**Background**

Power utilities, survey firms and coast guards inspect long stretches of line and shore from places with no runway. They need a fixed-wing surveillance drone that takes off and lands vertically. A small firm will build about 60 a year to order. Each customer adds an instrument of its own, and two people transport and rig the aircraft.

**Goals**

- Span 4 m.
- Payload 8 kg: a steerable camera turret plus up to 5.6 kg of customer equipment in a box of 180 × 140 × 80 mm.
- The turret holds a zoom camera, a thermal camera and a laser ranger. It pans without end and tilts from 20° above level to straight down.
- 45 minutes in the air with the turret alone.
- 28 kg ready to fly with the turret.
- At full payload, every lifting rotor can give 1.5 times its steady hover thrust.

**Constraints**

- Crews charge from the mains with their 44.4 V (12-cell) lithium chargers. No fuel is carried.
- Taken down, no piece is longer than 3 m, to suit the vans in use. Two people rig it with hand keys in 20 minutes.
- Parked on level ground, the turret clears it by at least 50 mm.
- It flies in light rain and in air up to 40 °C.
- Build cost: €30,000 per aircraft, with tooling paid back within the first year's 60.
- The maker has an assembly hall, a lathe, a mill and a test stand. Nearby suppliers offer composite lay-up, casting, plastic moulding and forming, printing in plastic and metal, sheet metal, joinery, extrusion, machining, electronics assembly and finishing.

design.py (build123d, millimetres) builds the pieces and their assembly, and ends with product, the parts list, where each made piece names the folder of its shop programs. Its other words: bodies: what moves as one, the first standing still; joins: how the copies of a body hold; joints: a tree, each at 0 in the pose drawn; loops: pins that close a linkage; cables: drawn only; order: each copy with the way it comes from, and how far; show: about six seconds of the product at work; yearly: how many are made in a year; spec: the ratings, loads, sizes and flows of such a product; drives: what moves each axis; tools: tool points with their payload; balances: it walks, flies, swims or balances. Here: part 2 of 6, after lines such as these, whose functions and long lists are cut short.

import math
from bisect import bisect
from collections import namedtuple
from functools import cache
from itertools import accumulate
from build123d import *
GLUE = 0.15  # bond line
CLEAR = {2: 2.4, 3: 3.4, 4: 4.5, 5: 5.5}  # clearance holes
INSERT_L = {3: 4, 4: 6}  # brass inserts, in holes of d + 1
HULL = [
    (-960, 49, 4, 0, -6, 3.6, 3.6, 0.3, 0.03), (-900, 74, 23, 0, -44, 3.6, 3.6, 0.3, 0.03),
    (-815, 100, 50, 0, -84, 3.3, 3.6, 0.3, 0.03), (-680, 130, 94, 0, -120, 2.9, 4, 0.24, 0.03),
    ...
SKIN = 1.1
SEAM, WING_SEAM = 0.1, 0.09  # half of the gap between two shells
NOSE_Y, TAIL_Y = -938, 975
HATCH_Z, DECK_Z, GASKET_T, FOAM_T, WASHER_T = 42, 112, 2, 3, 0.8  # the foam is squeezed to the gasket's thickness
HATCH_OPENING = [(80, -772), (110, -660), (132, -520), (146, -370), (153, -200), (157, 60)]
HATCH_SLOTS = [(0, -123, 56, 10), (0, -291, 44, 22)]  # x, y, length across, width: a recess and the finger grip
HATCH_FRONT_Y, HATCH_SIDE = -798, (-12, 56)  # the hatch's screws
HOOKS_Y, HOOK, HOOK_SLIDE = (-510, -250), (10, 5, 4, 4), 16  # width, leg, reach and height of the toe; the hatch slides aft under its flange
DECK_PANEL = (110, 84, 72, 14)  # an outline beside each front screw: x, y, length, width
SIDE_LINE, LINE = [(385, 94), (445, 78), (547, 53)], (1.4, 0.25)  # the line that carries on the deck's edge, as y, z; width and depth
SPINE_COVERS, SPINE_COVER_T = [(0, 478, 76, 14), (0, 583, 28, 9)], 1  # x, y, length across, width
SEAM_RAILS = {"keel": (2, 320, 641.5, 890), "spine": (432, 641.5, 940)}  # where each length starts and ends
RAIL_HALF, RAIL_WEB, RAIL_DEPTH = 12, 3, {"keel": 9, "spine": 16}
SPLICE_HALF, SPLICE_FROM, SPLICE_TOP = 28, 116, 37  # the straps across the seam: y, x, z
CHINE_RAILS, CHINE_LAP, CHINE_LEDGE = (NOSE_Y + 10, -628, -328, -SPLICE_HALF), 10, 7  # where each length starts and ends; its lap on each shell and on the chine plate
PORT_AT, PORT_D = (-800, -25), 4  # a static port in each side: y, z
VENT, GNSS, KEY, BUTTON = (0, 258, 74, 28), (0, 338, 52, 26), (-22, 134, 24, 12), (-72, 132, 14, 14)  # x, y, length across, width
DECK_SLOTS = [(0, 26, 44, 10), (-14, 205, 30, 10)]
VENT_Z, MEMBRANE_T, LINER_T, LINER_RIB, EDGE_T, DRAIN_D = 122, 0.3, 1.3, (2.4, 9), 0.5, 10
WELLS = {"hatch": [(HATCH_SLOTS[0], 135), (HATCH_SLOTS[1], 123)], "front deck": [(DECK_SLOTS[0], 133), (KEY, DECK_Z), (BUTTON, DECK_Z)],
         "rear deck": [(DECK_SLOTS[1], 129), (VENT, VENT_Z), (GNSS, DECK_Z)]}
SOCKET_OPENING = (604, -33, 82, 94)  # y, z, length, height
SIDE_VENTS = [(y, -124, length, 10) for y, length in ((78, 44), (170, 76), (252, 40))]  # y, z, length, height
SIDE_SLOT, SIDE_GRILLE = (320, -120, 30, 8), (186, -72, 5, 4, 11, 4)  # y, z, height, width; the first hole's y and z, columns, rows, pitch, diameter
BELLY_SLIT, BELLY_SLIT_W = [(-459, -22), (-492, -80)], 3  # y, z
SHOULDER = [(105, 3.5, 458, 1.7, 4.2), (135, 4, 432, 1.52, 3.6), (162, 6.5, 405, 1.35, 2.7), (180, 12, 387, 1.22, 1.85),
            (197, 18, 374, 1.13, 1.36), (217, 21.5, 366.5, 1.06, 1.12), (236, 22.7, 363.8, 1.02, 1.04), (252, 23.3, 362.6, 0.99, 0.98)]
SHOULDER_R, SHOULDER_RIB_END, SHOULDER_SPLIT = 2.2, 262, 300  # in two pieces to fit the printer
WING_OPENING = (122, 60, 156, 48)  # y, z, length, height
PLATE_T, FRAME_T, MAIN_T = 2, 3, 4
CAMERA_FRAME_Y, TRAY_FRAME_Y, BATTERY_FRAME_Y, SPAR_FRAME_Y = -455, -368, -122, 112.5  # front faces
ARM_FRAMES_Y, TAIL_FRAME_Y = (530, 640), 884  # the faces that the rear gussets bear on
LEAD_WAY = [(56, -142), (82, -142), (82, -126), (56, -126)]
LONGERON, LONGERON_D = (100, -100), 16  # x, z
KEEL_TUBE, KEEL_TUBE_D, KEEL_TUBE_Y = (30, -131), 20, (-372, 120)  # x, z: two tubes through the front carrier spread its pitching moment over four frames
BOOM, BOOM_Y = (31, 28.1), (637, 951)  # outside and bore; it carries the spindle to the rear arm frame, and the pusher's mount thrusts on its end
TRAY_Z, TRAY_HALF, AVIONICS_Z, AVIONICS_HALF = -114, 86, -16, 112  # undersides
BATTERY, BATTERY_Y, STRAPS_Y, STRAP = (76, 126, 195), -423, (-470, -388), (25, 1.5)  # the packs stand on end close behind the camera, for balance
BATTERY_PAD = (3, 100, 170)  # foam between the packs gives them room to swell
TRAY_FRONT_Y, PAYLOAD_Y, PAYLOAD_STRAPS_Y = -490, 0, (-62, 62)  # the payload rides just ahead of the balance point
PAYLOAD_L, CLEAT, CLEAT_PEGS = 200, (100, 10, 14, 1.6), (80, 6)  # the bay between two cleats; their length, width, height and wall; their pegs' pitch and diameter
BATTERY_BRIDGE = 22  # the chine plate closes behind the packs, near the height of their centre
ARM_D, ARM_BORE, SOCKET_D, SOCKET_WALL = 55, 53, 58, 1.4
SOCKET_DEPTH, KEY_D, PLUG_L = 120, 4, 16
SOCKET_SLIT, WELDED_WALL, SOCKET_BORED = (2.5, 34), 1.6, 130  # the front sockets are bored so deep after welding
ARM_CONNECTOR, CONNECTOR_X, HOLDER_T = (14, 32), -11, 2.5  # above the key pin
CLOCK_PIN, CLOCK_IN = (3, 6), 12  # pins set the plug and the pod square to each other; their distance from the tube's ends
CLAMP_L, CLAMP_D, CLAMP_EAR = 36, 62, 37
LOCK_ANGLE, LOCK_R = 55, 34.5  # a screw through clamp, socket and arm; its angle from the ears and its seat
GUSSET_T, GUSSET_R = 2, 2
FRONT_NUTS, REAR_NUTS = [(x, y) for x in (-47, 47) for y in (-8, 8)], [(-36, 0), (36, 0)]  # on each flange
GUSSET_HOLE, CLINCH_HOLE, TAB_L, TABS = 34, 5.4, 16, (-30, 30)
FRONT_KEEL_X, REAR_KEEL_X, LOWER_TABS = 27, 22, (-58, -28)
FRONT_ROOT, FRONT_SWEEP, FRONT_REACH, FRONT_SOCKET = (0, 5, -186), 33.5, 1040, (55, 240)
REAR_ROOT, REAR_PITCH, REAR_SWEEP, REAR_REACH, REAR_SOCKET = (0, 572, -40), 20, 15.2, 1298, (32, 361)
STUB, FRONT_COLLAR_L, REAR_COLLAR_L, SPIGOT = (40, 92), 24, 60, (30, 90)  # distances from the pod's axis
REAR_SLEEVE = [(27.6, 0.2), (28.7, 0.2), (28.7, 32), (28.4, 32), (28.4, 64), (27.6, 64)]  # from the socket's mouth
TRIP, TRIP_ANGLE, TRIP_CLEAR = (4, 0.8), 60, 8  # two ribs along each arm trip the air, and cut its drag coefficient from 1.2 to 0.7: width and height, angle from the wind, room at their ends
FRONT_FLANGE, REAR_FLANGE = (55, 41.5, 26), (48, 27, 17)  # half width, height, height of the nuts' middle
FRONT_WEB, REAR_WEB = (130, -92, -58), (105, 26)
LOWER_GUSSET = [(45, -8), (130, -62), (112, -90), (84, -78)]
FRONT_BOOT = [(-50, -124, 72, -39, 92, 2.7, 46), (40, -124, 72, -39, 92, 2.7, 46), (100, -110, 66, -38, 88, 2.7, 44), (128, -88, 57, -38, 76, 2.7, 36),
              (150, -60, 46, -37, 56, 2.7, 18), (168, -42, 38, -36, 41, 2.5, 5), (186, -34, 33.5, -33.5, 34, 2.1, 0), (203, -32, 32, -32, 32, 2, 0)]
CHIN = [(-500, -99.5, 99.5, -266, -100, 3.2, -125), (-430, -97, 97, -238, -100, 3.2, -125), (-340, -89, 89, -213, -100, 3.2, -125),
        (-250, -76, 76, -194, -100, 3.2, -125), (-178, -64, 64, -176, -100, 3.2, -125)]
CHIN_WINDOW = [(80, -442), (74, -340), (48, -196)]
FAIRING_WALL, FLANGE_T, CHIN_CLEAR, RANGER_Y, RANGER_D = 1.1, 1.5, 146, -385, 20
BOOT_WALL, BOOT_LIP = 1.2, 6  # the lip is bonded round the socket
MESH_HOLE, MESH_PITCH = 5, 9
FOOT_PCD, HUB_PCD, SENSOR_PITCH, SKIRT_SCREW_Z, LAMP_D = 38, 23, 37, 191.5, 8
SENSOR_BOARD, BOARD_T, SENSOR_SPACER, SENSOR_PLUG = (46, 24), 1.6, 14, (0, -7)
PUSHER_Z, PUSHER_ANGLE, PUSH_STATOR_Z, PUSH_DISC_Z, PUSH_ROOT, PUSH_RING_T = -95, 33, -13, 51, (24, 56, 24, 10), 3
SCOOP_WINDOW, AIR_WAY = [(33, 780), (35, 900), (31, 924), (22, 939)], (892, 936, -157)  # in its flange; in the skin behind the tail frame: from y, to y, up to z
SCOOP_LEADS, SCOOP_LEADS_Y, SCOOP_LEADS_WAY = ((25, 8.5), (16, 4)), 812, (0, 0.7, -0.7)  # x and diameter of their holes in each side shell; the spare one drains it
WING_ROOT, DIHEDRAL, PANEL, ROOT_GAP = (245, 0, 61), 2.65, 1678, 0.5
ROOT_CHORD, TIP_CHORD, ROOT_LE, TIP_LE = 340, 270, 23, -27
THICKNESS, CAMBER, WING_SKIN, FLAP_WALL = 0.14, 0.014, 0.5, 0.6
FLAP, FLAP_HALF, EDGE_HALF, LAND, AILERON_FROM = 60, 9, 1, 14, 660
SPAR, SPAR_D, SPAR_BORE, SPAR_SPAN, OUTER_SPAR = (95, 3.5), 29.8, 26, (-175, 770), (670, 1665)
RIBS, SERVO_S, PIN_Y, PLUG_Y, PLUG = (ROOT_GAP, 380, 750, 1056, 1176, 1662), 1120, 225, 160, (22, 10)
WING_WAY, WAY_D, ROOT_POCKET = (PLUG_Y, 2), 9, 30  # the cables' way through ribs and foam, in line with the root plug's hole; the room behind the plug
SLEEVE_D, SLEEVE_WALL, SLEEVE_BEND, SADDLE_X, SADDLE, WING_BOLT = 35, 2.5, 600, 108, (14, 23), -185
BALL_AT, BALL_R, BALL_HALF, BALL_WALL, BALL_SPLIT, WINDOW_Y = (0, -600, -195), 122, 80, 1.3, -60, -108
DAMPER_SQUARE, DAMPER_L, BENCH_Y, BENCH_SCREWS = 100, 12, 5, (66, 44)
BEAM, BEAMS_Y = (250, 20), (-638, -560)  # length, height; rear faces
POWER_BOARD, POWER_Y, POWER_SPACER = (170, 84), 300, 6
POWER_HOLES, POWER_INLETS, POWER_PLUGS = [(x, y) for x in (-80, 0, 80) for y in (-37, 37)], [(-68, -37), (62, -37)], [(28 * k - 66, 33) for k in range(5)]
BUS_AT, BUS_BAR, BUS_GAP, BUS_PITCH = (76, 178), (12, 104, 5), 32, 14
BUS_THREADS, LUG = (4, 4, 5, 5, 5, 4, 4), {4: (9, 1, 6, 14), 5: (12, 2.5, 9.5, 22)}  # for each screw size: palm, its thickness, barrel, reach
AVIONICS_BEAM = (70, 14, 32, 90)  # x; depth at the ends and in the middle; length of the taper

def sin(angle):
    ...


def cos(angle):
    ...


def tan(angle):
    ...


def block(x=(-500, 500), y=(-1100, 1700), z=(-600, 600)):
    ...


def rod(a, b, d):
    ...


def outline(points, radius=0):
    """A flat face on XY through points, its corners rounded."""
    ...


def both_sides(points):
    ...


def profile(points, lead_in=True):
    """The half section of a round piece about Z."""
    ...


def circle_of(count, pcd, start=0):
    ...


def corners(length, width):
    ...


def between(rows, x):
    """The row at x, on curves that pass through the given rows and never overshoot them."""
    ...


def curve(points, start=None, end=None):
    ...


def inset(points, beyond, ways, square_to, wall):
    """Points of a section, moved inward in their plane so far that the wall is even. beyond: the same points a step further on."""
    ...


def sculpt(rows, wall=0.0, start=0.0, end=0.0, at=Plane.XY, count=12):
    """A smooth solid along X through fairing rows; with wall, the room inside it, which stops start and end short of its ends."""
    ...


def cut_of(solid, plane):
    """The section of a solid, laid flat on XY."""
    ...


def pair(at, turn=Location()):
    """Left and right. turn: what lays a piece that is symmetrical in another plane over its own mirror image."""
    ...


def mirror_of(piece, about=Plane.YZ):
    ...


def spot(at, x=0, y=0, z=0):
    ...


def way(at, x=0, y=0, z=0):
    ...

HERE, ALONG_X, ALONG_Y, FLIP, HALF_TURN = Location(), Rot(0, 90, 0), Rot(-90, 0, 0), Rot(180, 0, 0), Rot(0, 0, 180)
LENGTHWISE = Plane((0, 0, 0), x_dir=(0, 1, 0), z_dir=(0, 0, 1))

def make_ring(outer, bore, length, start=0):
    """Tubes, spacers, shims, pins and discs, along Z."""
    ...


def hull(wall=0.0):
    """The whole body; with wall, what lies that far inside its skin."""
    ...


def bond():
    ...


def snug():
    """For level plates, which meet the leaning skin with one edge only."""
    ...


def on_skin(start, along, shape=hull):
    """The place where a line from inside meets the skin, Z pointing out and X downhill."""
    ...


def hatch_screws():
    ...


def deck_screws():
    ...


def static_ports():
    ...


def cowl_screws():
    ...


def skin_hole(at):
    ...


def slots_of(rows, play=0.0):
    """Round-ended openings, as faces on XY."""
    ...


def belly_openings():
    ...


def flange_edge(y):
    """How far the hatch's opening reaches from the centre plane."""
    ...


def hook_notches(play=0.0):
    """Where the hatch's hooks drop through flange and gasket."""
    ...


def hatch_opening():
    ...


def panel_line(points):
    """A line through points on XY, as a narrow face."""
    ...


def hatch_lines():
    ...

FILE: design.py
def deck_panels(play=0.0):
    x, y, length, width = DECK_PANEL
    with BuildSketch() as sketch:
        with Locations((x, y), (-x, y)):
            SlotOverall(length + 2 * play, width + 2 * play, rotation=90)
    return sketch.sketch


def belly_slit():
    """Seen along X, with y and z for x and y."""
    with BuildSketch() as sketch:
        SlotCenterPoint((Vector(BELLY_SLIT[0]) + Vector(BELLY_SLIT[1])) / 2, BELLY_SLIT[0], BELLY_SLIT_W)
    return sketch.face()


def opening_of(row, play=0.0):
    if row != VENT:
        return slots_of([row], play)
    with BuildSketch() as sketch:
        with Locations(VENT[:2]):
            RectangleRounded(VENT[2] + 2 * play, VENT[3] + 2 * play, 4 + max(play, 0))
    return sketch.sketch


def deck_openings():
    with BuildSketch() as sketch:
        add([opening_of(row, 1) for row in (GNSS, KEY, BUTTON)])
        add([slots_of(DECK_SLOTS), opening_of(VENT, 0.5)])
    return sketch.sketch


def deck_outline():
    """The deck is trimmed to it, so that its shallow rear doesn't run out to a feather."""
    return cut_of(hull(), Plane.XY.offset(DECK_Z + GASKET_T + EDGE_T))


def shell_of(room):
    """The skin within a box."""
    return (hull() & room) - hull(SKIN)


@cache
def make_belly_shell():
    with BuildPart() as part:
        add(shell_of(block(y=(NOSE_Y, -SEAM), z=(-300, -SEAM))))
        extrude(belly_openings(), 300, (0, 0, -1), mode=Mode.SUBTRACT)
        extrude(Plane.YZ * belly_slit(), 200, both=True, mode=Mode.SUBTRACT)
        add([rod(spot(at, z=-4), spot(at, z=2), PORT_D + 0.1) for at in static_ports()], mode=Mode.SUBTRACT)
    return part.part


@cache
def make_nose_shell():
    """The band above the chine, with the flange that the hatch lies on."""
    top = HATCH_Z - GASKET_T
    with BuildPart() as part:
        add(hull())
        add(block(y=(NOSE_Y, -SEAM), z=(SEAM, top)), mode=Mode.INTERSECT)
        add(hull(SKIN) & block(z=(-20, top - SKIN)), mode=Mode.SUBTRACT)
        extrude(Pos(0, 0, top - 3) * hatch_opening(), 6, (0, 0, 1), mode=Mode.SUBTRACT)
    return part.part


@cache
def make_hatch():
    with BuildPart() as part:
        add(shell_of(block(y=(NOSE_Y, -SEAM), z=(HATCH_Z, 300))))
        extrude(slots_of(HATCH_SLOTS), 300, (0, 0, 1), mode=Mode.SUBTRACT)
        add([skin_hole(at) for at in hatch_screws()], mode=Mode.SUBTRACT)
        for points in hatch_lines():
            add(Solid.extrude(Pos(0, 0, HATCH_Z + 1) * panel_line(points), (0, 0, 110)) - hull(LINE[1]), mode=Mode.SUBTRACT)
    return part.part


@cache
def make_deck():
    with BuildPart() as part:
        add(shell_of(block(y=(SEAM, TAIL_Y), z=(DECK_Z + GASKET_T, 300))))
        extrude(deck_outline(), 300, (0, 0, 1), mode=Mode.INTERSECT)
        extrude(deck_openings(), 300, (0, 0, 1), mode=Mode.SUBTRACT)
        add([skin_hole(at) for at in deck_screws()], mode=Mode.SUBTRACT)
        for face in (deck_panels(LINE[0] / 2) - deck_panels(-LINE[0] / 2)).faces():
            add(Solid.extrude(Pos(0, 0, DECK_Z) * face, (0, 0, 40)) - hull(LINE[1]), mode=Mode.SUBTRACT)
    return part.part


@cache
def make_liner(name):
    """Wells on a ribbed flange that is bonded under a cover. A unit's base closes its cable hole, a membrane the breather's window."""
    rows = [row for row, _ in WELLS[name]]
    with BuildSketch(Plane.XY.offset(DECK_Z)) as flange:
        add([opening_of(row, 6) for row in rows])
        for a, b in zip(rows, rows[1:]):
            SlotCenterPoint((Vector(a[:2]) + Vector(b[:2])) / 2, b[:2], 12)
    with BuildSketch(Plane.XY.offset(DECK_Z)) as ribs:
        for a, b in zip(rows, rows[1:]):
            SlotCenterPoint((Vector(a[:2]) + Vector(b[:2])) / 2, b[:2], LINER_RIB[0])
    with BuildPart() as part:
        extrude(flange.sketch, 50, (0, 0, 1))
        add(hull(SKIN + GLUE + LINER_T), mode=Mode.SUBTRACT)
        extrude(ribs.sketch, 50, (0, 0, 1))
        add(hull(SKIN + GLUE + LINER_RIB[1]), mode=Mode.SUBTRACT)
        for row, floor in WELLS[name]:
            extrude(Pos(0, 0, floor - LINER_T) * opening_of(row, LINER_T + 0.1), 50, (0, 0, 1))
        add(bond(), mode=Mode.INTERSECT)
        for row, floor in WELLS[name]:
            extrude(Pos(0, 0, floor) * opening_of(row, 0.1), 50, (0, 0, 1), mode=Mode.SUBTRACT)
            if row == VENT or row in (GNSS, KEY, BUTTON):
                extrude(Pos(0, 0, floor) * opening_of(row, -4 if row == VENT else 3 - row[3] / 2), LINER_T, (0, 0, -1), mode=Mode.SUBTRACT)
    return part.part


def foil(chord, v):
    """The wing section's upper and lower height, v behind the leading edge. It ends in a straight wedge."""
    wedge = lambda v: EDGE_HALF + (chord - v) * (FLAP_HALF - EDGE_HALF) / FLAP
    naca = lambda u: 5 * THICKNESS * chord * (0.2969 * u ** 0.5 - 0.126 * u - 0.3516 * u ** 2 + 0.2843 * u ** 3 - 0.1015 * u ** 4)
    curved = chord - FLAP - LAND
    if v >= curved:
        return wedge(v), -wedge(v)
    u = v / curved
    half = naca(v / chord) + (wedge(curved) - naca(curved / chord)) * u
    camber = CAMBER * chord * 6.75 * u * (1 - u) ** 2
    return camber + half, camber - half


def foil_points(chord, length, count=11):
    """(v, z) from the upper side at length, round the nose, to the lower side at length."""
    steps = [length * (k / count) ** 2 for k in range(count + 1)]
    return [(v, foil(chord, v)[0]) for v in steps[::-1]] + [(v, foil(chord, v)[1]) for v in steps[1:]]


def shoulder_points(x):
    _, nose, tail, above, below = between(SHOULDER, x)
    return [Vector(x, nose + v * (tail - nose) / ROOT_CHORD, WING_ROOT[2] + (z + math.copysign(1.4, z) * (v / ROOT_CHORD) ** 4) * (above if z > 0 else below))
            for v, z in foil_points(ROOT_CHORD, ROOT_CHORD)]


WING = Pos(WING_ROOT) * Rot(0, -DIHEDRAL, 0)


@cache
def shoulder(wall=0.0):
    """The fairing between body and wing, up to the root's plane."""
    wires = []
    for k in range(11):
        x = SHOULDER[0][0] + (SHOULDER[-1][0] - SHOULDER[0][0]) * k / 10
        points = shoulder_points(x)
        ways = [b - a for a, b in zip(points[:1] + points, points[1:] + points[-1:])]
        points = inset(points, shoulder_points(x + 1), ways, Vector(-1, 0, 0), wall)
        for end in (0, -1):
            points[end] -= Vector(0, wall * math.hypot(1, (shoulder_points(x + 1)[0] - shoulder_points(x)[0]).Y), 0)
        wires.append(Wire([curve(points), Edge.make_line(points[-1], points[0])]))
    shape = Solid.make_loft(wires) - WING * block((-wall, 50))
    return shape.fillet(SHOULDER_R - wall, [e for e in shape.edges() if e.bounding_box().max.X > 200])


def root_holes(play):
    """Where spar, pin and plug pass the root, as faces on XY with y and z of the wing for x and y."""
    with BuildSketch() as sketch:
        with Locations(SPAR):
            Circle(SPAR_D / 2 + play)
        with Locations((PIN_Y, 0)):
            Circle(4 + play)
        with Locations(WING_WAY):
            RectangleRounded(PLUG[0] + 2 * play, PLUG[1] + 2 * play, 3 + play)
    return sketch.sketch


def side_openings():
    """Seen along X, with y and z for x and y."""
    with BuildSketch() as sketch:
        with Locations(SOCKET_OPENING[:2]):
            SlotOverall(SOCKET_OPENING[3], SOCKET_OPENING[2], rotation=90)
        add(slots_of([WING_OPENING, *SIDE_VENTS]))
        with Locations(SIDE_SLOT[:2]):
            SlotOverall(*SIDE_SLOT[2:], rotation=90)
    return sketch.sketch


def air_way():
    """A notch at the keel, seen along X."""
    front, rear, top = AIR_WAY
    return outline([(front, top - 14), (rear, top - 14), (rear, top), (front, top)], 4.5)


def side_holes():
    """The grille, and the ways for the pusher controller's leads: a point on the left skin, the direction inward, the diameter."""
    y, z, columns, rows, pitch, d = SIDE_GRILLE
    grille = [on_skin((0, y + pitch * (i + j % 2 / 2), z - pitch * j), (1, 0, 0)) for i in range(columns) for j in range(rows)]
    return [*((at.position, Vector(-1, 0, 0), d) for at in grille), *((scoop_lead(x), -Vector(SCOOP_LEADS_WAY).normalized(), size) for x, size in SCOOP_LEADS)]


def scoop_lead(x):
    return on_skin((x, SCOOP_LEADS_Y, PUSHER_Z), (0, 0, -1)).position


@cache
def make_side_shell():
    with BuildPart() as part:
        add(shell_of(block((SEAM, 300), (SEAM, TAIL_Y - GLUE), (-300, DECK_Z))))
        extrude(Plane.YZ.offset(60) * side_openings(), 240, (1, 0, 0), mode=Mode.SUBTRACT)
        extrude(Plane.YZ * air_way(), 60, (1, 0, 0), mode=Mode.SUBTRACT)
        add([rod(at - inward * d, at + inward * (d + 2), d) for at, inward, d in side_holes()], mode=Mode.SUBTRACT)
        add(Solid.extrude(Plane.YZ.offset(60) * panel_line(SIDE_LINE), (100, 0, 0)) - hull(LINE[1]), mode=Mode.SUBTRACT)
        add([skin_hole(at) for at in cowl_screws() if at.position.X > 0], mode=Mode.SUBTRACT)
    return part.part


@cache
def make_shoulder():
    """A closed box that is bonded to the body by a flange."""
    inward = WING * Plane.YZ.offset(-45).location
    rib_way = cut_of(shoulder(FAIRING_WALL + GLUE) & block(y=(0, SHOULDER_RIB_END + 2)), Plane(WING * Plane.YZ.offset(-25).location))
    with BuildPart() as part:
        add(shoulder() & block(y=(0, SHOULDER_SPLIT)))
        add([(shoulder(FAIRING_WALL) & block(y=(0, SHOULDER_SPLIT - FLANGE_T))) - hull(-FLANGE_T), hull(-GLUE)], mode=Mode.SUBTRACT)
        extrude(inward * rib_way, 100, way(inward, z=-1), mode=Mode.SUBTRACT)
        extrude(WING * Plane.YZ.offset(-5).location * root_holes(1.5), 10, (1, 0, 0), mode=Mode.SUBTRACT)
    return part.part


@cache
def make_shoulder_tail():
    with BuildPart() as part:
        add(shoulder() & block(y=(SHOULDER_SPLIT + GLUE, 500)))
        add([shoulder(FAIRING_WALL), hull(-GLUE)], mode=Mode.SUBTRACT)
    return part.part


@cache
def make_right_shoulder():
    return mirror_of(make_shoulder())


@cache
def make_right_shoulder_tail():
    return mirror_of(make_shoulder_tail())


@cache
def make_right_side_shell():
    return mirror_of(make_side_shell())


@cache
def make_seam_rail(name, k):
    """A T section that is bonded inside the seam between the side shells, and runs through the frames."""
    span, inward = SEAM_RAILS[name][k:k + 2], 1 if name == "keel" else -1
    y, z = (span[0] + GLUE / 2, span[1] - GLUE / 2), sorted((PUSHER_Z, PUSHER_Z - 300 * inward))
    with BuildPart() as part:
        for half, depth in ((RAIL_HALF, LINER_T), (RAIL_WEB / 2, RAIL_DEPTH[name])):
            add(block((-half, half), y, z) - Pos(0, 0, inward * depth) * bond())
        add(bond(), mode=Mode.INTERSECT)
    return part.part


@cache
def make_splice():
    """A strap inside the skin, bonded across the seam between the front and the rear shells."""
    with BuildPart() as part:
        add(bond() & block((SPLICE_FROM, 200), (-SPLICE_HALF, SPLICE_HALF), (-200, SPLICE_TOP)))
        add(hull(SKIN + GLUE + LINER_T), mode=Mode.SUBTRACT)
    return part.part


@cache
def make_right_splice():
    return mirror_of(make_splice())


def inside_straps():
    """What lies within the splices and the chine rails."""
    return hull(SKIN + 2 * GLUE + LINER_T)


@cache
def make_chine_rail(k):
    """A T section: its flange laps the nose shell and the belly shell, its ledge the chine plate."""
    x, y, ledge = (20, 200), (CHINE_RAILS[k] + GLUE, CHINE_RAILS[k + 1] - GLUE), PLATE_T / 2 + GLUE
    with BuildPart() as part:
        add(block(x, y, (-CHINE_LAP, CHINE_LAP)) - hull(SKIN + GLUE + LINER_T))
        add(block(x, y, (ledge, ledge + LINER_T)) - Pos(-CHINE_LEDGE, 0, 0) * bond())
        add(bond(), mode=Mode.INTERSECT)
    return part.part


@cache
def make_right_chine_rail(k):
    return mirror_of(make_chine_rail(k))


@cache
def make_spine_cover(k):
    """A flat antenna's cover, bonded on the skin."""
    with BuildPart() as part:
        extrude(slots_of([SPINE_COVERS[k]]), 150, (0, 0, 1))
        add(Pos(0, 0, SPINE_COVER_T) * hull(-GLUE), mode=Mode.INTERSECT)
        add(hull(-GLUE), mode=Mode.SUBTRACT)
    return part.part


@cache
def make_hook(k):
    """It is bonded in the hatch. Its toe runs under the flange on a ramp, and draws the hatch down on the gasket."""
    (wide, leg, reach, high), y = HOOK, HOOKS_Y[k]
    front, rear, under = y - wide / 2, y + wide / 2, HATCH_Z - GASKET_T - SKIN - 0.05
    x = flange_edge(front - HOOK_SLIDE) - 0.6
    with BuildPart() as part:
        add(block((100, 200), (y - 2 * wide, y + 2 * wide), (HATCH_Z + 1.5, HATCH_Z + 20)) - hull(SKIN + GLUE + LINER_T))
        extrude(across(rear) * outline([(x - leg, under - high), (x, under - high), (x, HATCH_Z + 1.5), (x + 30, HATCH_Z + 1.5), (x + 30, HATCH_Z + 9), (x - leg, HATCH_Z + 9)]),
                wide, (0, -1, 0))
        extrude(rib_place(x - 1) * outline([(front, under - high), (rear, under - high), (rear, under - 1.2), (y, under), (front, under)]), flange_edge(y) + reach - x + 1, (1, 0, 0))
        add(bond(), mode=Mode.INTERSECT)
    return part.part


@cache
def make_right_hook(k):
    return mirror_of(make_hook(k))


@cache
def make_nose_tip():
    """It closes both front shells and holds the airspeed probe."""
    front = HULL[0][0] + 2
    with BuildPart() as part:
        add(hull() & block(y=(front, NOSE_Y - SEAM)))
        add(bond() & block(y=(NOSE_Y - 1, NOSE_Y + 10)))
        extrude(outline(both_sides([(47, front), (66, NOSE_Y + 4), (66, NOSE_Y + 40)]), 14), 60, both=True, mode=Mode.INTERSECT)
        add(block((-42, 42), (NOSE_Y - 4, NOSE_Y + 10), (-12, 5)), mode=Mode.SUBTRACT)
        add(rod((0, front - 1, -2), (0, NOSE_Y, -2), 4.1), mode=Mode.SUBTRACT)
    return part.part


# ---------------------------------------------------------------- frames and trays
def across(y):
    """A frame's place: its XY lies on the body's XZ, its thickness runs forward from y."""
    return Plane.XZ.offset(-y).location


def frame_outline(y):
    return cut_of(bond(), Plane.XZ.offset(-y))


def plate(face, thickness, windows=(), holes=(), trims=()):
    """A flat piece on XY: an outline less rounded windows, round holes (x, y, d) and square trims (x0, x1, y0, y1)."""
    with BuildPart() as part:
        with BuildSketch():
            add(face)
            for window in windows:
                add(window, mode=Mode.SUBTRACT)
            for x, y, d in holes:
                with Locations((x, y)):
                    Circle(d / 2, mode=Mode.SUBTRACT)
            for x0, x1, y0, y1 in trims:
                with Locations(((x0 + x1) / 2, (y0 + y1) / 2)):
                    Rectangle(x1 - x0, y1 - y0, mode=Mode.SUBTRACT)
        extrude(amount=thickness)
    return part.part


def window(points, radius=8):
    return outline(both_sides(points), radius)


def side_windows(points, radius=8):
    return [outline([(s * x, y) for x, y in points[::s]], radius) for s in (1, -1)]


def tray_window(*above):
    """A window whose sill carries the battery tray."""
    return window([(TRAY_HALF + 2.5, TRAY_Z), (TRAY_HALF + 2.5, -85), *above], 2)


def drain(y):
    """A notch at the keel, by which water runs forward and out."""
    return [(0, between(HULL, y)[4] + SKIN, DRAIN_D)]


def rail_notch(name, y):
    """A slot for a seam rail's web, and room for its flange; at the keel, water runs past on both sides."""
    inward, row = (1, between(HULL, y)[4]) if name == "keel" else (-1, between(HULL, y)[2])
    deep = lambda depth: sorted((row - 10 * inward, row + inward * (SKIN + depth)))
    return [(-RAIL_HALF - 5, RAIL_HALF + 5, *deep(4.5)), (-RAIL_WEB / 2 - 0.1, RAIL_WEB / 2 + 0.1, *deep(RAIL_DEPTH[name] + 3))]


LONGERON_HOLES = [(s * LONGERON[0], LONGERON[1], LONGERON_D + 0.2) for s in (1, -1)]
FRONT_GUSSET_Z = FRONT_ROOT[2] + SOCKET_D / 2
FRONT_NUT_Z = FRONT_GUSSET_Z + FRONT_FLANGE[2]
KEEL_TUBE_HOLES = [(s * KEEL_TUBE[0], KEEL_TUBE[1], KEEL_TUBE_D + 0.2) for s in (1, -1)]
FRONT_GUSSET_HOLES = [*((x, FRONT_NUT_Z + z, CLEAR[4]) for x, z in FRONT_NUTS), *KEEL_TUBE_HOLES]
BELOW_CHINE = [(-200, 200, -PLATE_T / 2, 200)]


def set_back(y, x, low, high):
    """Room for a strap inside the skin, at both sides of a frame."""
    inside = cut_of(inside_straps(), Plane.XZ.offset(-y))
    return [face - inside for face in side_windows([(x, low), (200, low), (200, high), (x, high)], 0)]


def chine_notches(y):
    return set_back(y, 100, -CHINE_LAP - 3, 0)


@cache
def make_camera_frame():
    return plate(frame_outline(CAMERA_FRAME_Y), PLATE_T, [tray_window((122, -72), (138, 20)), *chine_notches(CAMERA_FRAME_Y)], LONGERON_HOLES, BELOW_CHINE)


@cache
def make_tray_frame():
    return plate(frame_outline(TRAY_FRAME_Y), PLATE_T, [tray_window((130, -72), (146, 20)), *chine_notches(TRAY_FRAME_Y)],
                 LONGERON_HOLES + KEEL_TUBE_HOLES + drain(TRAY_FRAME_Y), BELOW_CHINE)


@cache
def make_battery_frame():
    return plate(frame_outline(BATTERY_FRAME_Y), FRAME_T, [tray_window((138, -72), (152, 20)), *chine_notches(BATTERY_FRAME_Y)], LONGERON_HOLES + FRONT_GUSSET_HOLES, BELOW_CHINE)


@cache
def make_main_frame():
    """It stands in the seam, set back for the splices; the hatch's flange runs through its two notches."""
    notches = [(min(s * 150, s * 190), max(s * 150, s * 190), HATCH_Z - 4, HATCH_Z + 0.5) for s in (1, -1)]
    splices = set_back(0, SPLICE_FROM - 3, -200, HATCH_Z)
    return plate(frame_outline(-MAIN_T / 2), MAIN_T, [tray_window((144, -72), (154, 0), (138, 30), (136, 70), (104, 104), (50, 120)), *side_windows(LEAD_WAY, 6), *splices],
                 LONGERON_HOLES + FRONT_GUSSET_HOLES + drain(0), notches)


SLEEVE = WING * Pos(0, *SPAR)


def saddle_place():
    return SLEEVE * Pos(SADDLE_X - WING_ROOT[0] - SADDLE[0] / 2, 0, 0) * Plane.YZ.location


def saddle_screws():
    return [at for side in (1, -1) for at in pair(saddle_place() * Pos(SLEEVE_D / 2 + FRAME_T, side * SADDLE[1], SADDLE[0] / 2) * ALONG_X)]


@cache
def make_spar_frame():
    holes = [(at.position.X, at.position.Z, CLEAR[4]) for at in saddle_screws()]
    windows = [*side_windows([(52, -146), (78, -143), (84, -124), (52, -124)], 6), tray_window((146, -72), (154, -30)), window([(AVIONICS_HALF + 30, AVIONICS_Z), (AVIONICS_HALF + 30, 20)], 2),
               window([(84, 42), (84, 92)])]
    return plate(frame_outline(SPAR_FRAME_Y + FRAME_T), FRAME_T, windows, LONGERON_HOLES + KEEL_TUBE_HOLES + holes, [(-200, 200, DECK_Z - PLATE_T, 200), *rail_notch("keel", SPAR_FRAME_Y)])


def rear_gusset_holes(y):
    return [(at.position.X, at.position.Z, CLEAR[4]) for at in rear_gusset_nuts() if abs(at.position.Y - y) < 10]


def both_rails(y):
    return [*rail_notch("keel", y), *rail_notch("spine", y)]


BOOM_HOLE = (0, PUSHER_Z, BOOM[0] + 0.2)


@cache
def make_front_arm_frame():
    y = ARM_FRAMES_Y[0]
    windows = [window([(AVIONICS_HALF + 2.5, AVIONICS_Z), (AVIONICS_HALF + 2.5, 20), (84, 56), (40, 58)], 2), window([(60, -148), (82, -142), (82, -96)]),
               *side_windows([(76, -82), (126, -82), (132, -30), (76, -30)])]
    return plate(frame_outline(y), FRAME_T, windows, LONGERON_HOLES + rear_gusset_holes(y), both_rails(y - FRAME_T / 2))


@cache
def make_rear_arm_frame():
    y = ARM_FRAMES_Y[1]
    windows = [*side_windows([(14, -152), (50, -152), (82, -130), (82, -66), (27, -78), (27, -112), (14, -124)]), *side_windows([(12, 24), (56, 24), (44, 42), (12, 42)], 4),
               *side_windows([(74, -52), (117, -52), (104, -4), (74, 20)])]
    return plate(frame_outline(y + FRAME_T), FRAME_T, windows, [*LONGERON_HOLES, *rear_gusset_holes(y), BOOM_HOLE], both_rails(y + FRAME_T / 2))


@cache
def make_tail_frame():
    """It is closed, so that the scoop's air can leave only through the motor."""
    return plate(frame_outline(TAIL_FRAME_Y + FRAME_T), FRAME_T, holes=[BOOM_HOLE], trims=both_rails(TAIL_FRAME_Y + FRAME_T / 2))


@cache
def make_chine_plate():
    """It lies between the chine rails, and carries the camera on two bridges. The batteries stand in a closed pocket of it."""
    y, packs, behind = BALL_AT[1], BATTERY[0] + 5.5, BATTERY_Y + BATTERY[1] / 2 + 1
    windows = [window([(58, -886), (82, -815), (96, -758)]), window([(30, -742), (30, -714)]), *side_windows([(46, -748), (98, -748), (110, -690), (46, -690)]), window([(117, -630), (126, -570)]),
               *side_windows([(44, -534), (131, -534), (139, -466), (packs + 12, -466), (packs + 12, -500), (44, -500)]),
               *side_windows([(packs + 12, -442), (140, -442), (147, -374), (packs + 12, -374)]),
               window([(packs, BATTERY_Y - BATTERY[1] / 2 - 1), (packs, behind)], 2), window([(150, behind + BATTERY_BRIDGE), (157, -200), (160, 30)], 20)]
    holes = [(dx, y + dy, CLEAR[4]) for dx, dy in corners(DAMPER_SQUARE, DAMPER_SQUARE)]
    return plate(cut_of(inside_straps(), Plane.XY.offset(-PLATE_T / 2)), PLATE_T, windows, holes, [(-200, 200, -MAIN_T / 2, 1100), (-200, 200, -1000, NOSE_Y + 10)])


@cache
def make_camera_beam():
    """It stands on a bridge of the chine plate."""
    length, high = BEAM
    return plate(window([(length / 2, 0), (length / 2, 6), (DAMPER_SQUARE / 2 + 10, high)], 1), PLATE_T)


# Each cleat's upright face is y = 0, and its foot lies behind that: one behind the packs, one at each end of the payload's bay
CLEATS = [Pos(0, y, TRAY_Z + PLATE_T) * Rot(0, 0, turn) for y, turn in ((BATTERY_Y + BATTERY[1] / 2 + 0.3, 0), (PAYLOAD_Y - PAYLOAD_L / 2, 180), (PAYLOAD_Y + PAYLOAD_L / 2, 0))]
PEGS = [(s * CLEAT_PEGS[0] / 2, CLEAT[1] / 2) for s in (1, -1)]


@cache
def make_cleat():
    """A ribbed angle, pegged and bonded on the tray."""
    length, wide, high, wall = CLEAT
    with BuildPart() as part:
        extrude(Plane.YZ * outline([(0, 0), (wide, 0), (wide, wall), (wall, wall), (wall, high), (0, high)]), length / 2, both=True)
        for x in (-0.4, 0, 0.4):
            extrude(Plane.YZ.offset(x * length) * outline([(0, 0), (wide, 0), (wide, wall), (wall, high), (0, high)]), wall, both=True)
        add([rod((x, y, 0.2 - PLATE_T), (x, y, 0), CLEAT_PEGS[1] - 0.2) for x, y in PEGS])
    return part.part

@cache
def make_battery_tray():
    """The batteries lie on its front, the payload on its rear."""
    slots = [Pos(s * (BATTERY[0] + BATTERY_PAD[0] / 2 + 1), y) * outline(both_sides([(2, -15), (2, 15)]), 1.9) for s in (1, -1) for y in STRAPS_Y + PAYLOAD_STRAPS_Y]
    holes = [*((x, y, 60) for x in (-38, 38) for y in (-412, -52, 52)), *((*spot(at, *peg)[:2], CLEAT_PEGS[1]) for at in CLEATS for peg in PEGS)]
    opening = window([(66, TRAY_FRAME_Y + 26), (66, BATTERY_FRAME_Y - 12)], 12)
    return plate(window([(TRAY_HALF, TRAY_FRONT_Y), (TRAY_HALF, SPAR_FRAME_Y + FRAME_T + 4)], 4), PLATE_T, [*slots, opening], holes)


def power_holes():
    return [(x, POWER_Y + y) for x, y in POWER_HOLES]


@cache
def make_avionics_plate():
    windows = [Pos(0, POWER_Y) * window([(62, -28), (62, 28)]), window([(62, 392), (62, 514)]), window([(46, 140), (46, 204)]), window([(62, 226), (62, 252)])]
    shape = window([(AVIONICS_HALF, SPAR_FRAME_Y), (AVIONICS_HALF, 236), (88, 256), (88, 344), (78, 364), (78, ARM_FRAMES_Y[0])], 2)
    return plate(shape, PLATE_T, windows, [(x, y, CLEAR[3]) for x, y in power_holes()])


@cache
def make_avionics_beam():
    """It is bonded under the avionics plate, from frame to frame. Its X runs aft."""
    _, end, middle, taper = AVIONICS_BEAM
    front, rear = SPAR_FRAME_Y + FRAME_T, ARM_FRAMES_Y[0] - FRAME_T
    shape = outline([(front, 0), (front, -end), (front + taper, -middle), (rear - taper, -middle), (rear, -end), (rear, 0)])
    return plate(shape, PLATE_T, holes=[((front + rear) / 2 + 26 * k, -middle / 2 + 1, 18) for k in range(-4, 5)])


@cache
def make_deck_sill():
    """Its front window opens on the wing bolts, its rear one on the avionics."""
    windows = [window([(88, 14), (88, 108)]), window([(106, 121), (95, 250), (86, 284), (52, 288), (52, 318), (42, 352), (30, 374)])]
    return plate(cut_of(snug(), Plane.XY.offset(DECK_Z)), PLATE_T, windows, trims=[(-200, 200, -1000, MAIN_T / 2)])


@cache
def make_deck_gasket():
    inner = window([(116, -20), (116, 120), (104, 250), (84, 335), (40, 378)], 16)
    return plate(cut_of(hull(0.2), Plane.XY.offset(DECK_Z + 0.5)), FOAM_T, [inner], trims=[(-200, 200, -1000, MAIN_T / 2 + 0.5)])


@cache
def make_hatch_gasket():
    opening = outline(both_sides([(20, HATCH_FRONT_Y - 12), *((x + 1, y) for x, y in [(66, -800), *HATCH_OPENING[1:]])]), 16)
    return plate(cut_of(hull(0.2), Plane.XY.offset(HATCH_Z - 1)), FOAM_T, [opening, hook_notches()], trims=[(-200, 200, -MAIN_T / 2 - 0.5, 1100)])


@cache
def make_arch_gasket():
    """It lies on the main frame's front, under the hatch's rear edge."""
    at = Plane.XZ.offset(MAIN_T / 2 + FOAM_T / 2)
    return plate(cut_of(hull(0.2), at), FOAM_T, [cut_of(hull(0.2 + FOAM_T), at)], trims=[(-200, 200, -200, HATCH_SIDE[1] + 8)])


def post(at, floor):
    """A boss under a cover's screw, cut to stand on a level floor. Its top is z = 0."""
    top = at * Pos(0, 0, -SKIN - 0.05)
    with BuildPart() as part:
        Cylinder(5.5, 30, align=(Align.CENTER, Align.CENTER, Align.MAX))
        add(top.inverse() * block(z=(floor - 50, floor)), mode=Mode.SUBTRACT)
        Hole(2, INSERT_L[3] + 1.5)
    return part.part


@cache
def make_hatch_post():
    return post(hatch_screws()[0], HATCH_Z - GASKET_T + SEAM)


@cache
def make_deck_post(k):
    return post(deck_screws()[2 * k], DECK_Z)


@cache
def make_hatch_lug():
    """It is bonded to the main frame, which lies at either side of its Y."""
    half = -HATCH_SIDE[0] - MAIN_T / 2 - GLUE
    with BuildPart() as part:
        with BuildSketch():
            RectangleRounded(10, 2 * half, 1)
        extrude(amount=-18)
        Hole(2, 18)
    return part.part


@cache
def make_breather():
    x, y, length, width = VENT
    with BuildPart() as part:
        with BuildSketch(Plane.XY.offset(VENT_Z)):
            with Locations((x, y)):
                RectangleRounded(length, width, 4)
                with GridLocations(0, 6, 1, 4):
                    SlotOverall(length - 8, 4.4, mode=Mode.SUBTRACT)
        extrude(amount=40)
        add(hull(), mode=Mode.INTERSECT)
    return part.part


@cache
def make_chin_fairing():
    """Cooling air enters by the mesh on its sides, and goes on through its bonding flange. A hole at its lowest point drains it."""
    mesh = [(-468 + MESH_PITCH * (i + j % 2 / 2), -156 - 0.87 * MESH_PITCH * j) for i in range(27) for j in range(7)]
    mesh = [(y, z) for y, z in mesh if between(CHIN, y)[3] + 22 + 0.1 * (-240 - y) < z < between(HULL, y)[4] - 6]
    floor = between(CHIN, RANGER_Y)[3]
    clear = lambda r: rod((0, BALL_AT[1], -300), (0, BALL_AT[1], 0), 2 * r)
    with BuildPart() as part:
        add(sculpt(CHIN, at=LENGTHWISE, count=7) - clear(CHIN_CLEAR))
        room = sculpt(CHIN, FAIRING_WALL, -1, FAIRING_WALL, LENGTHWISE, 7) - clear(CHIN_CLEAR + FAIRING_WALL)
        add(room - hull(-FLANGE_T) - rod((0, RANGER_Y, floor - 10), (0, RANGER_Y, floor + 20), RANGER_D + 4), mode=Mode.SUBTRACT)
        extrude(Pos(0, 0, -165) * window(CHIN_WINDOW), 60, (0, 0, 1), mode=Mode.SUBTRACT)
        add(hull(-GLUE), mode=Mode.SUBTRACT)
        add(rod((0, RANGER_Y, floor - 10), (0, RANGER_Y, floor + 30), RANGER_D + 0.2), mode=Mode.SUBTRACT)
        add(rod((0, BALL_AT[1] + CHIN_CLEAR + 6, -300), (0, BALL_AT[1] + CHIN_CLEAR + 6, -200), DRAIN_D / 2), mode=Mode.SUBTRACT)
        with BuildSketch(Plane.YZ):
            with Locations(mesh):
                Circle(MESH_HOLE / 2)
        holes = extrude(amount=80, mode=Mode.PRIVATE)
        add([Pos(40, 0, 0) * holes, Pos(-120, 0, 0) * holes], mode=Mode.SUBTRACT)
    return part.part


# ---------------------------------------------------------------- avionics
def bus_holes():
    return [(0, BUS_PITCH * (k - 3), d) for k, d in enumerate(BUS_THREADS)]


@cache
def make_bus_bar():
    wide, length, thick = BUS_BAR
    with BuildPart() as part:
        with BuildSketch():
            RectangleRounded(wide, length, 2)
            for x, y, d in bus_holes():
                with Locations((x, y)):
                    Circle(d / 2, mode=Mode.SUBTRACT)
        extrude(amount=thick)
    return part.part


@cache
def make_bus_holder():
    """Two channels that keep the bars apart, with room under the screws."""
    wide, length, thick = BUS_BAR
    with BuildPart() as part:
        with BuildSketch():
            RectangleRounded(BUS_GAP + wide + 4, length + 4, 3)
        extrude(amount=6 + thick)
        with BuildSketch(Plane.XY.offset(6)):
            with GridLocations(BUS_GAP, 0, 2, 1):
                RectangleRounded(wide + 0.3, length + 0.3, 2)
        extrude(amount=thick, mode=Mode.SUBTRACT)
        with BuildSketch(Plane.XY.offset(1)):
            with GridLocations(BUS_GAP, 0, 2, 1):
                Rectangle(wide - 5, length - 6)
            Rectangle(BUS_GAP - wide - 4, length)
        extrude(amount=5 + thick, mode=Mode.SUBTRACT)
    return part.part


def board(size, holes):
    with BuildPart() as part:
        with BuildSketch():
            RectangleRounded(*size, 3)
            with Locations(holes):
                Circle(1.6, mode=Mode.SUBTRACT)
        extrude(amount=BOARD_T)
    return part.part


SENSOR_HOLES = circle_of(2, SENSOR_PITCH)


@cache
def make_sensor_board():
    return board(SENSOR_BOARD, SENSOR_HOLES)


@cache
def make_power_board():
    return board(POWER_BOARD, POWER_HOLES)


# ---------------------------------------------------------------- arms: X runs outward from where the two axes meet
FRONT_ARMS = [Pos(FRONT_ROOT) * Rot(0, 0, a) for a in (-FRONT_SWEEP, 180 + FRONT_SWEEP)]
REAR_ARMS = [Pos(REAR_ROOT) * Rot(REAR_PITCH, 0, 0) * Rot(0, 0, a) for a in (REAR_SWEEP, 180 - REAR_SWEEP)]
REAR_RISE = math.degrees(math.asin(sin(REAR_SWEEP) * sin(REAR_PITCH)))
SOCKET_BORE = SOCKET_D - 2 * SOCKET_WALL
KEY_BACK = SOCKET_DEPTH - 7  # the key pin, from the socket's mouth
FRONT_TUBE = FRONT_REACH - STUB[0] - 4 - FRONT_SOCKET[1] + SOCKET_DEPTH - PLUG_L
REAR_TUBE = REAR_REACH - SPIGOT[0] - REAR_SOCKET[1] + SOCKET_DEPTH - PLUG_L
REAR_ROLL = math.degrees(math.atan(tan(REAR_PITCH) * cos(REAR_SWEEP)))  # a rear arm's top, from the upright
STUB_PIN = STUB[1] - CLOCK_IN  # the front pod's pin, from its axis


def pod_place(arm, reach, height):
    """Upright, with X toward the arm's root."""
    end = (arm * Pos(reach, 0, 0)).position
    back = arm.position - end
    return Pos(end - Vector(0, 0, height)) * Rot(0, 0, math.degrees(math.atan2(back.Y, back.X)))


def radial(angle, radius, z):
    """A place on a tube along Z, its own Z pointing out."""
    return Rot(0, 0, angle) * Pos(radius, 0, z) * ALONG_X


def wall_hole(at, d):
    return rod(spot(at, z=1), spot(at, z=-9), d)


@cache
def make_socket(span, wall):
    """Its mouth is z = 0, and is slit so that the clamp closes it on the arm."""
    wide, long = SOCKET_SLIT
    with BuildPart() as part:
        add(make_ring(SOCKET_D, SOCKET_D - 2 * wall, span[1] - span[0], span[0] - span[1]))
        add(rod((0, 0, -SOCKET_BORED), (0, 0, 0), SOCKET_BORE), mode=Mode.SUBTRACT)
        add([rod((0, -SOCKET_D, -KEY_BACK), (0, SOCKET_D, -KEY_BACK), KEY_D), wall_hole(radial(LOCK_ANGLE, SOCKET_D / 2, -CLAMP_L / 2), CLEAR[4])], mode=Mode.SUBTRACT)
        with BuildSketch(Plane.YZ):
            SlotOverall(2 * long, wide, rotation=90)
        extrude(amount=SOCKET_D, both=True, mode=Mode.SUBTRACT)
    return part.part


@cache
def make_arm(rear):
    """From its inner end. It is bought cut and drilled; a rear one has the pod's pin hole for either side."""
    length, r = (FRONT_TUBE, REAR_TUBE)[rear], ARM_D / 2
    pod = [radial(180 + s * REAR_ROLL, r, length - CLOCK_IN) for s in (1, -1)] if rear else [radial(0, r, length + STUB[0] + 4 - STUB_PIN)]
    with BuildPart() as part:
        add(make_ring(ARM_D, ARM_BORE, length))
        add([wall_hole(at, CLOCK_PIN[0] + 0.05) for at in (radial(0, r, CLOCK_IN), *pod)], mode=Mode.SUBTRACT)
        add(wall_hole(radial(LOCK_ANGLE, r, SOCKET_DEPTH - PLUG_L - CLAMP_L / 2), CLEAR[4]), mode=Mode.SUBTRACT)
    return part.part


@cache
def make_connector_holder(d):
    """A disc that is bonded in a socket or a plug, and holds half of the arm's connector."""
    with BuildPart() as part:
        with BuildSketch():
            Circle(d / 2)
            with Locations((CONNECTOR_X, 0)):
                RectangleRounded(ARM_CONNECTOR[0] + 0.2, ARM_CONNECTOR[1] + 0.2, 3.1, mode=Mode.SUBTRACT)
            with Locations((d / 4 - 1.5, 0)):
                Circle(d / 4 - 1.5, mode=Mode.SUBTRACT)
        extrude(amount=HOLDER_T)
    return part.part


def make_arm_sleeve(length):
    return make_ring(SOCKET_D, SOCKET_BORE, length)


@cache
def make_rear_sleeve():
    """It is bonded on the arm, and guards it where it leaves the socket."""
    with BuildPart() as part:
        revolve(profile(REAR_SLEEVE, False), Axis.Z)
    return part.part


TRIP_SPANS = [(FRONT_SOCKET[1] + TRIP_CLEAR, FRONT_REACH - STUB[1] - FRONT_COLLAR_L - TRIP_CLEAR),
              (REAR_SOCKET[1] + REAR_SLEEVE[-1][1] + TRIP_CLEAR, REAR_REACH - SPIGOT[0] - REAR_COLLAR_L - TRIP_CLEAR)]
TRIP_L = [end - start for start, end in TRIP_SPANS]


@cache
def make_trip_strip(length):
    """As it lies on an arm along X, on the side of +Y."""
    wide, high = TRIP
    with BuildPart() as part:
        with BuildSketch(Plane.YZ):
            with Locations((ARM_D / 2, 0)):
                Rectangle(2 * high, wide)
            Circle(ARM_D / 2 + 0.02, mode=Mode.SUBTRACT)
        extrude(amount=length)
    return part.part


def trip_places(arm, start):
    _, y, z = way(arm.inverse(), y=-1)
    return [arm * Rot(math.degrees(math.atan2(z, y)) + s * TRIP_ANGLE, 0, 0) * Pos(start, 0, 0) for s in (1, -1)]


STUB_PIN_AT = radial(0, SOCKET_D / 2, STUB[1] - STUB_PIN)


@cache
def make_pod_stub():
    with BuildPart() as part:
        add(make_arm_sleeve(STUB[1] - STUB[0]))
        add(wall_hole(STUB_PIN_AT, CLOCK_PIN[0]), mode=Mode.SUBTRACT)
    return part.part


PLUG_BORE, PLUG_PIN_AT = 49.6, radial(0, ARM_D / 2, PLUG_L + CLOCK_IN)
ARM_PLUG = [(PLUG_BORE / 2, 0), (ARM_D / 2, 0), (ARM_D / 2, PLUG_L), (ARM_BORE / 2 - 0.1, PLUG_L), (ARM_BORE / 2 - 0.1, PLUG_L + 20), (PLUG_BORE / 2, PLUG_L + 20)]
PLUG_NOTCH = (KEY_D + 0.1, SOCKET_DEPTH - KEY_BACK + KEY_D / 2)


@cache
def make_arm_plug():
    """Its notch takes the socket's key pin, so that the pod cannot twist."""
    with BuildPart() as part:
        revolve(profile(ARM_PLUG), Axis.Z)
        Box(PLUG_NOTCH[0], 2 * ARM_D, 2 * PLUG_NOTCH[1], mode=Mode.SUBTRACT)
        add(wall_hole(PLUG_PIN_AT, CLOCK_PIN[0]), mode=Mode.SUBTRACT)
    return part.part


CLAMP_SLIT, CLAMP_JAW, LOCK_AT = 3, 8.5, radial(LOCK_ANGLE, LOCK_R, 0)


@cache
def make_arm_clamp():
    """A slit collar on the socket's mouth, with a rib for the lock screw; its ears point along X."""
    with BuildPart() as part:
        with BuildSketch(Plane.XY.offset(-CLAMP_L / 2)) as sketch:
            Circle(CLAMP_D / 2)
            with Locations((CLAMP_EAR - 6, 0)):
                RectangleRounded(22, 2 * CLAMP_JAW, 2)
            fillet([v for v in sketch.vertices() if abs(math.hypot(v.X, v.Y) - CLAMP_D / 2) < 0.01 and v.X > 0], 6.5)
            add(Rot(0, 0, LOCK_ANGLE - 90) * outline(both_sides([(14, 27), (4, LOCK_R)])))
            Circle(SOCKET_D / 2, mode=Mode.SUBTRACT)
            with Locations((CLAMP_EAR, 0)):
                Rectangle(30, CLAMP_SLIT, mode=Mode.SUBTRACT)
        extrude(amount=CLAMP_L)
        add(wall_hole(LOCK_AT, 4), mode=Mode.SUBTRACT)
        add([rod((CLAMP_EAR, 0, 0), (CLAMP_EAR, CLAMP_JAW, 0), CLEAR[4]), rod((CLAMP_EAR, 0, 0), (CLAMP_EAR, -CLAMP_JAW, 0), 4)], mode=Mode.SUBTRACT)
    return part.part


def channel(length, angles, flange):
    """A gusset's section on YZ: a web along Y whose underside is z = 0, and two flanges bent up by angles. Also gives the plane inside each flange."""
    t, r = GUSSET_T, GUSSET_R
    edges, planes, feet = [], [], []
    for side, angle in zip((-1, 1), angles):
        back = (r + t) * tan(angle / 2)
        centre = Vector(0, side * (length / 2 - back), r + t)
        out = lambda a, radius: centre + Vector(0, side * sin(a), -cos(a)) * radius
        up = Vector(0, side * cos(angle), sin(angle))
        tips = [out(angle, radius) + up * (flange[1] - back) for radius in (r + t, r)]
        for radius, tip in zip((r + t, r), tips):
            edges += [Edge.make_three_point_arc(out(0, radius), out(angle / 2, radius), out(angle, radius)), Edge.make_line(out(angle, radius), tip)]
        edges.append(Edge.make_line(*tips))
        feet.append((out(0, r + t), out(0, r)))
        planes.append(Plane(out(angle, r) + up * (flange[2] - back), (1, 0, 0), centre - out(angle, r)))
    edges += [Edge.make_line(a, b) for a, b in zip(*feet)]
    return Face(Wire(edges)), planes


FRONT_GUSSET_Y = (BATTERY_FRAME_Y + FRAME_T, -MAIN_T / 2)
FRONT_CHANNEL = (FRONT_GUSSET_Y[1] - FRONT_GUSSET_Y[0], (90, 90), FRONT_FLANGE)
FRONT_GUSSET = Pos(0, sum(FRONT_GUSSET_Y) / 2, FRONT_GUSSET_Z)
REAR_CHANNEL = ((ARM_FRAMES_Y[1] - ARM_FRAMES_Y[0]) / cos(REAR_PITCH), (90 + REAR_PITCH, 90 - REAR_PITCH), REAR_FLANGE)
REAR_MIDDLE = Pos(REAR_ROOT) * Rot(REAR_PITCH, 0, 0) * Pos(0, (sum(ARM_FRAMES_Y) / 2 - REAR_ROOT[1]) / cos(REAR_PITCH), 0)
REAR_SKEW = (SOCKET_D / 2 + GUSSET_T) * tan(REAR_PITCH)
REAR_GUSSETS = [REAR_MIDDLE * turn * Pos(0, -REAR_SKEW, -SOCKET_D / 2 - GUSSET_T) for turn in (Location(), FLIP)]


def web_outline(section, wide):
    """The web between the bends, widened to the sockets: wide is (half width, from y, to y)."""
    length, _, flange = section
    return both_sides([(flange[0], 9 - length / 2), (wide[0], wide[1]), (wide[0], wide[2]), (flange[0], length / 2 - 9)])


FRONT_WEB_OUTLINE = web_outline(FRONT_CHANNEL, (FRONT_WEB[0], *(y - FRONT_GUSSET.position.Y for y in FRONT_WEB[1:])))
REAR_WEB_OUTLINE = web_outline(REAR_CHANNEL, (REAR_WEB[0], -REAR_WEB[1], REAR_WEB[1]))
FRONT_GUSSET_HOLE_Y, REAR_GUSSET_HOLE_Y = 18, 0


def tab_slots(keel_x, tabs=TABS):
    """The keels' tabs are plug-welded in them."""
    return [Pos(s * keel_x, y) * outline(both_sides([(GUSSET_T / 2 + 0.15, v * (TAB_L / 2 + 0.15)) for v in (-1, 1)])) for s in (1, -1) for y in tabs]


FRONT_FLANGE_HOLES = [*((x, y, CLINCH_HOLE) for x, y in FRONT_NUTS), *((x, 0, d) for x, _, d in KEEL_TUBE_HOLES)]
REAR_FLANGE_HOLES = [(x, y, CLINCH_HOLE) for x, y in REAR_NUTS]


def gusset(section, web, hole_y, keel_x, holes):
    face, planes = channel(*section)
    with BuildPart() as part:
        extrude(face, section[2][0], both=True)
        extrude(outline(web), GUSSET_T, (0, 0, 1))
        add(rod((0, hole_y, 0), (0, hole_y, GUSSET_T), GUSSET_HOLE), mode=Mode.SUBTRACT)
        extrude(tab_slots(keel_x), GUSSET_T, (0, 0, 1), mode=Mode.SUBTRACT)
        add([rod(spot(p.location, x, y, 1), spot(p.location, x, y, -GUSSET_T - 1), d) for p in planes for x, y, d in holes], mode=Mode.SUBTRACT)
    return part.part


@cache
def make_front_gusset():
    """Its flanges are bonded and screwed on two frames as doublers, and hold the keel tubes."""
    return gusset(FRONT_CHANNEL, FRONT_WEB_OUTLINE, FRONT_GUSSET_HOLE_Y, FRONT_KEEL_X, FRONT_FLANGE_HOLES)


@cache
def make_rear_gusset():
    return gusset(REAR_CHANNEL, REAR_WEB_OUTLINE, REAR_GUSSET_HOLE_Y, REAR_KEEL_X, REAR_FLANGE_HOLES)


@cache
def make_lower_gusset():
    return plate(window(LOWER_GUSSET, 5), GUSSET_T, tab_slots(FRONT_KEEL_X, LOWER_TABS))


FRONT_KEEL_HOLE, REAR_KEEL_HOLE = (-36, 5), (0, 0)


def keel(top, bottom, top_tabs, bottom_tabs, hole):
    """A shear web between two gussets: it takes the arms' pitching moment to the frames. Its X runs aft."""
    half = SOCKET_D / 2 - 0.03
    with BuildPart() as part:
        with BuildSketch():
            add(outline([(bottom[0], -half), (bottom[1], -half), (top[1], half), (top[0], half)]))
            with Locations(*((y, half) for y in top_tabs), *((y, -half) for y in bottom_tabs)):
                Rectangle(TAB_L, 2 * GUSSET_T - 0.6)
            with Locations(hole):
                Circle(GUSSET_HOLE / 2, mode=Mode.SUBTRACT)
        extrude(amount=GUSSET_T)
    return part.part


@cache
def make_front_keel():
    front, rear = FRONT_GUSSET_Y
    return keel((front + 2, rear - 2), (LOWER_GUSSET[-1][1] + 2, LOWER_GUSSET[0][1] - 2), [FRONT_GUSSET.position.Y + y for y in TABS], LOWER_TABS, FRONT_KEEL_HOLE)


@cache
def make_rear_keel():
    half = REAR_CHANNEL[0] / 2 - 6
    return keel(*([side * REAR_SKEW + y for y in ends] for ends in ((-half, half), TABS) for side in (1, -1)), REAR_KEEL_HOLE)


def front_gusset_nuts():
    return [FRONT_GUSSET * p.location * Pos(x, y, 0) for p in channel(*FRONT_CHANNEL)[1] for x, y in FRONT_NUTS]


def rear_gusset_nuts():
    return [at * p.location * Pos(x, y, 0) for at in REAR_GUSSETS for p in channel(*REAR_CHANNEL)[1] for x, y in REAR_NUTS]


def boot(rows, arm, drains=()):
    """A flared cover round a socket, cut to the body and to the centre plane."""
    with BuildPart() as part:
        add(sculpt(rows, count=14))
        add(sculpt(rows, BOOT_WALL, count=14) & block((-100, rows[-1][0] - BOOT_LIP)), mode=Mode.SUBTRACT)
        add(rod((rows[-1][0] - BOOT_LIP - 4, 0, 0), (rows[-1][0] + 1, 0, 0), SOCKET_D + 0.3), mode=Mode.SUBTRACT)
        add([arm.inverse() * room for room in (block(x=(-500, SEAM)), *drains)], mode=Mode.SUBTRACT)
        add(arm.inverse() * hull(-GLUE), mode=Mode.SUBTRACT)
    return part.part


@cache
def make_front_boot():
    return boot(FRONT_BOOT, FRONT_ARMS[0], [rod((0, -34, -300), (0, -34, -200), DRAIN_D)])
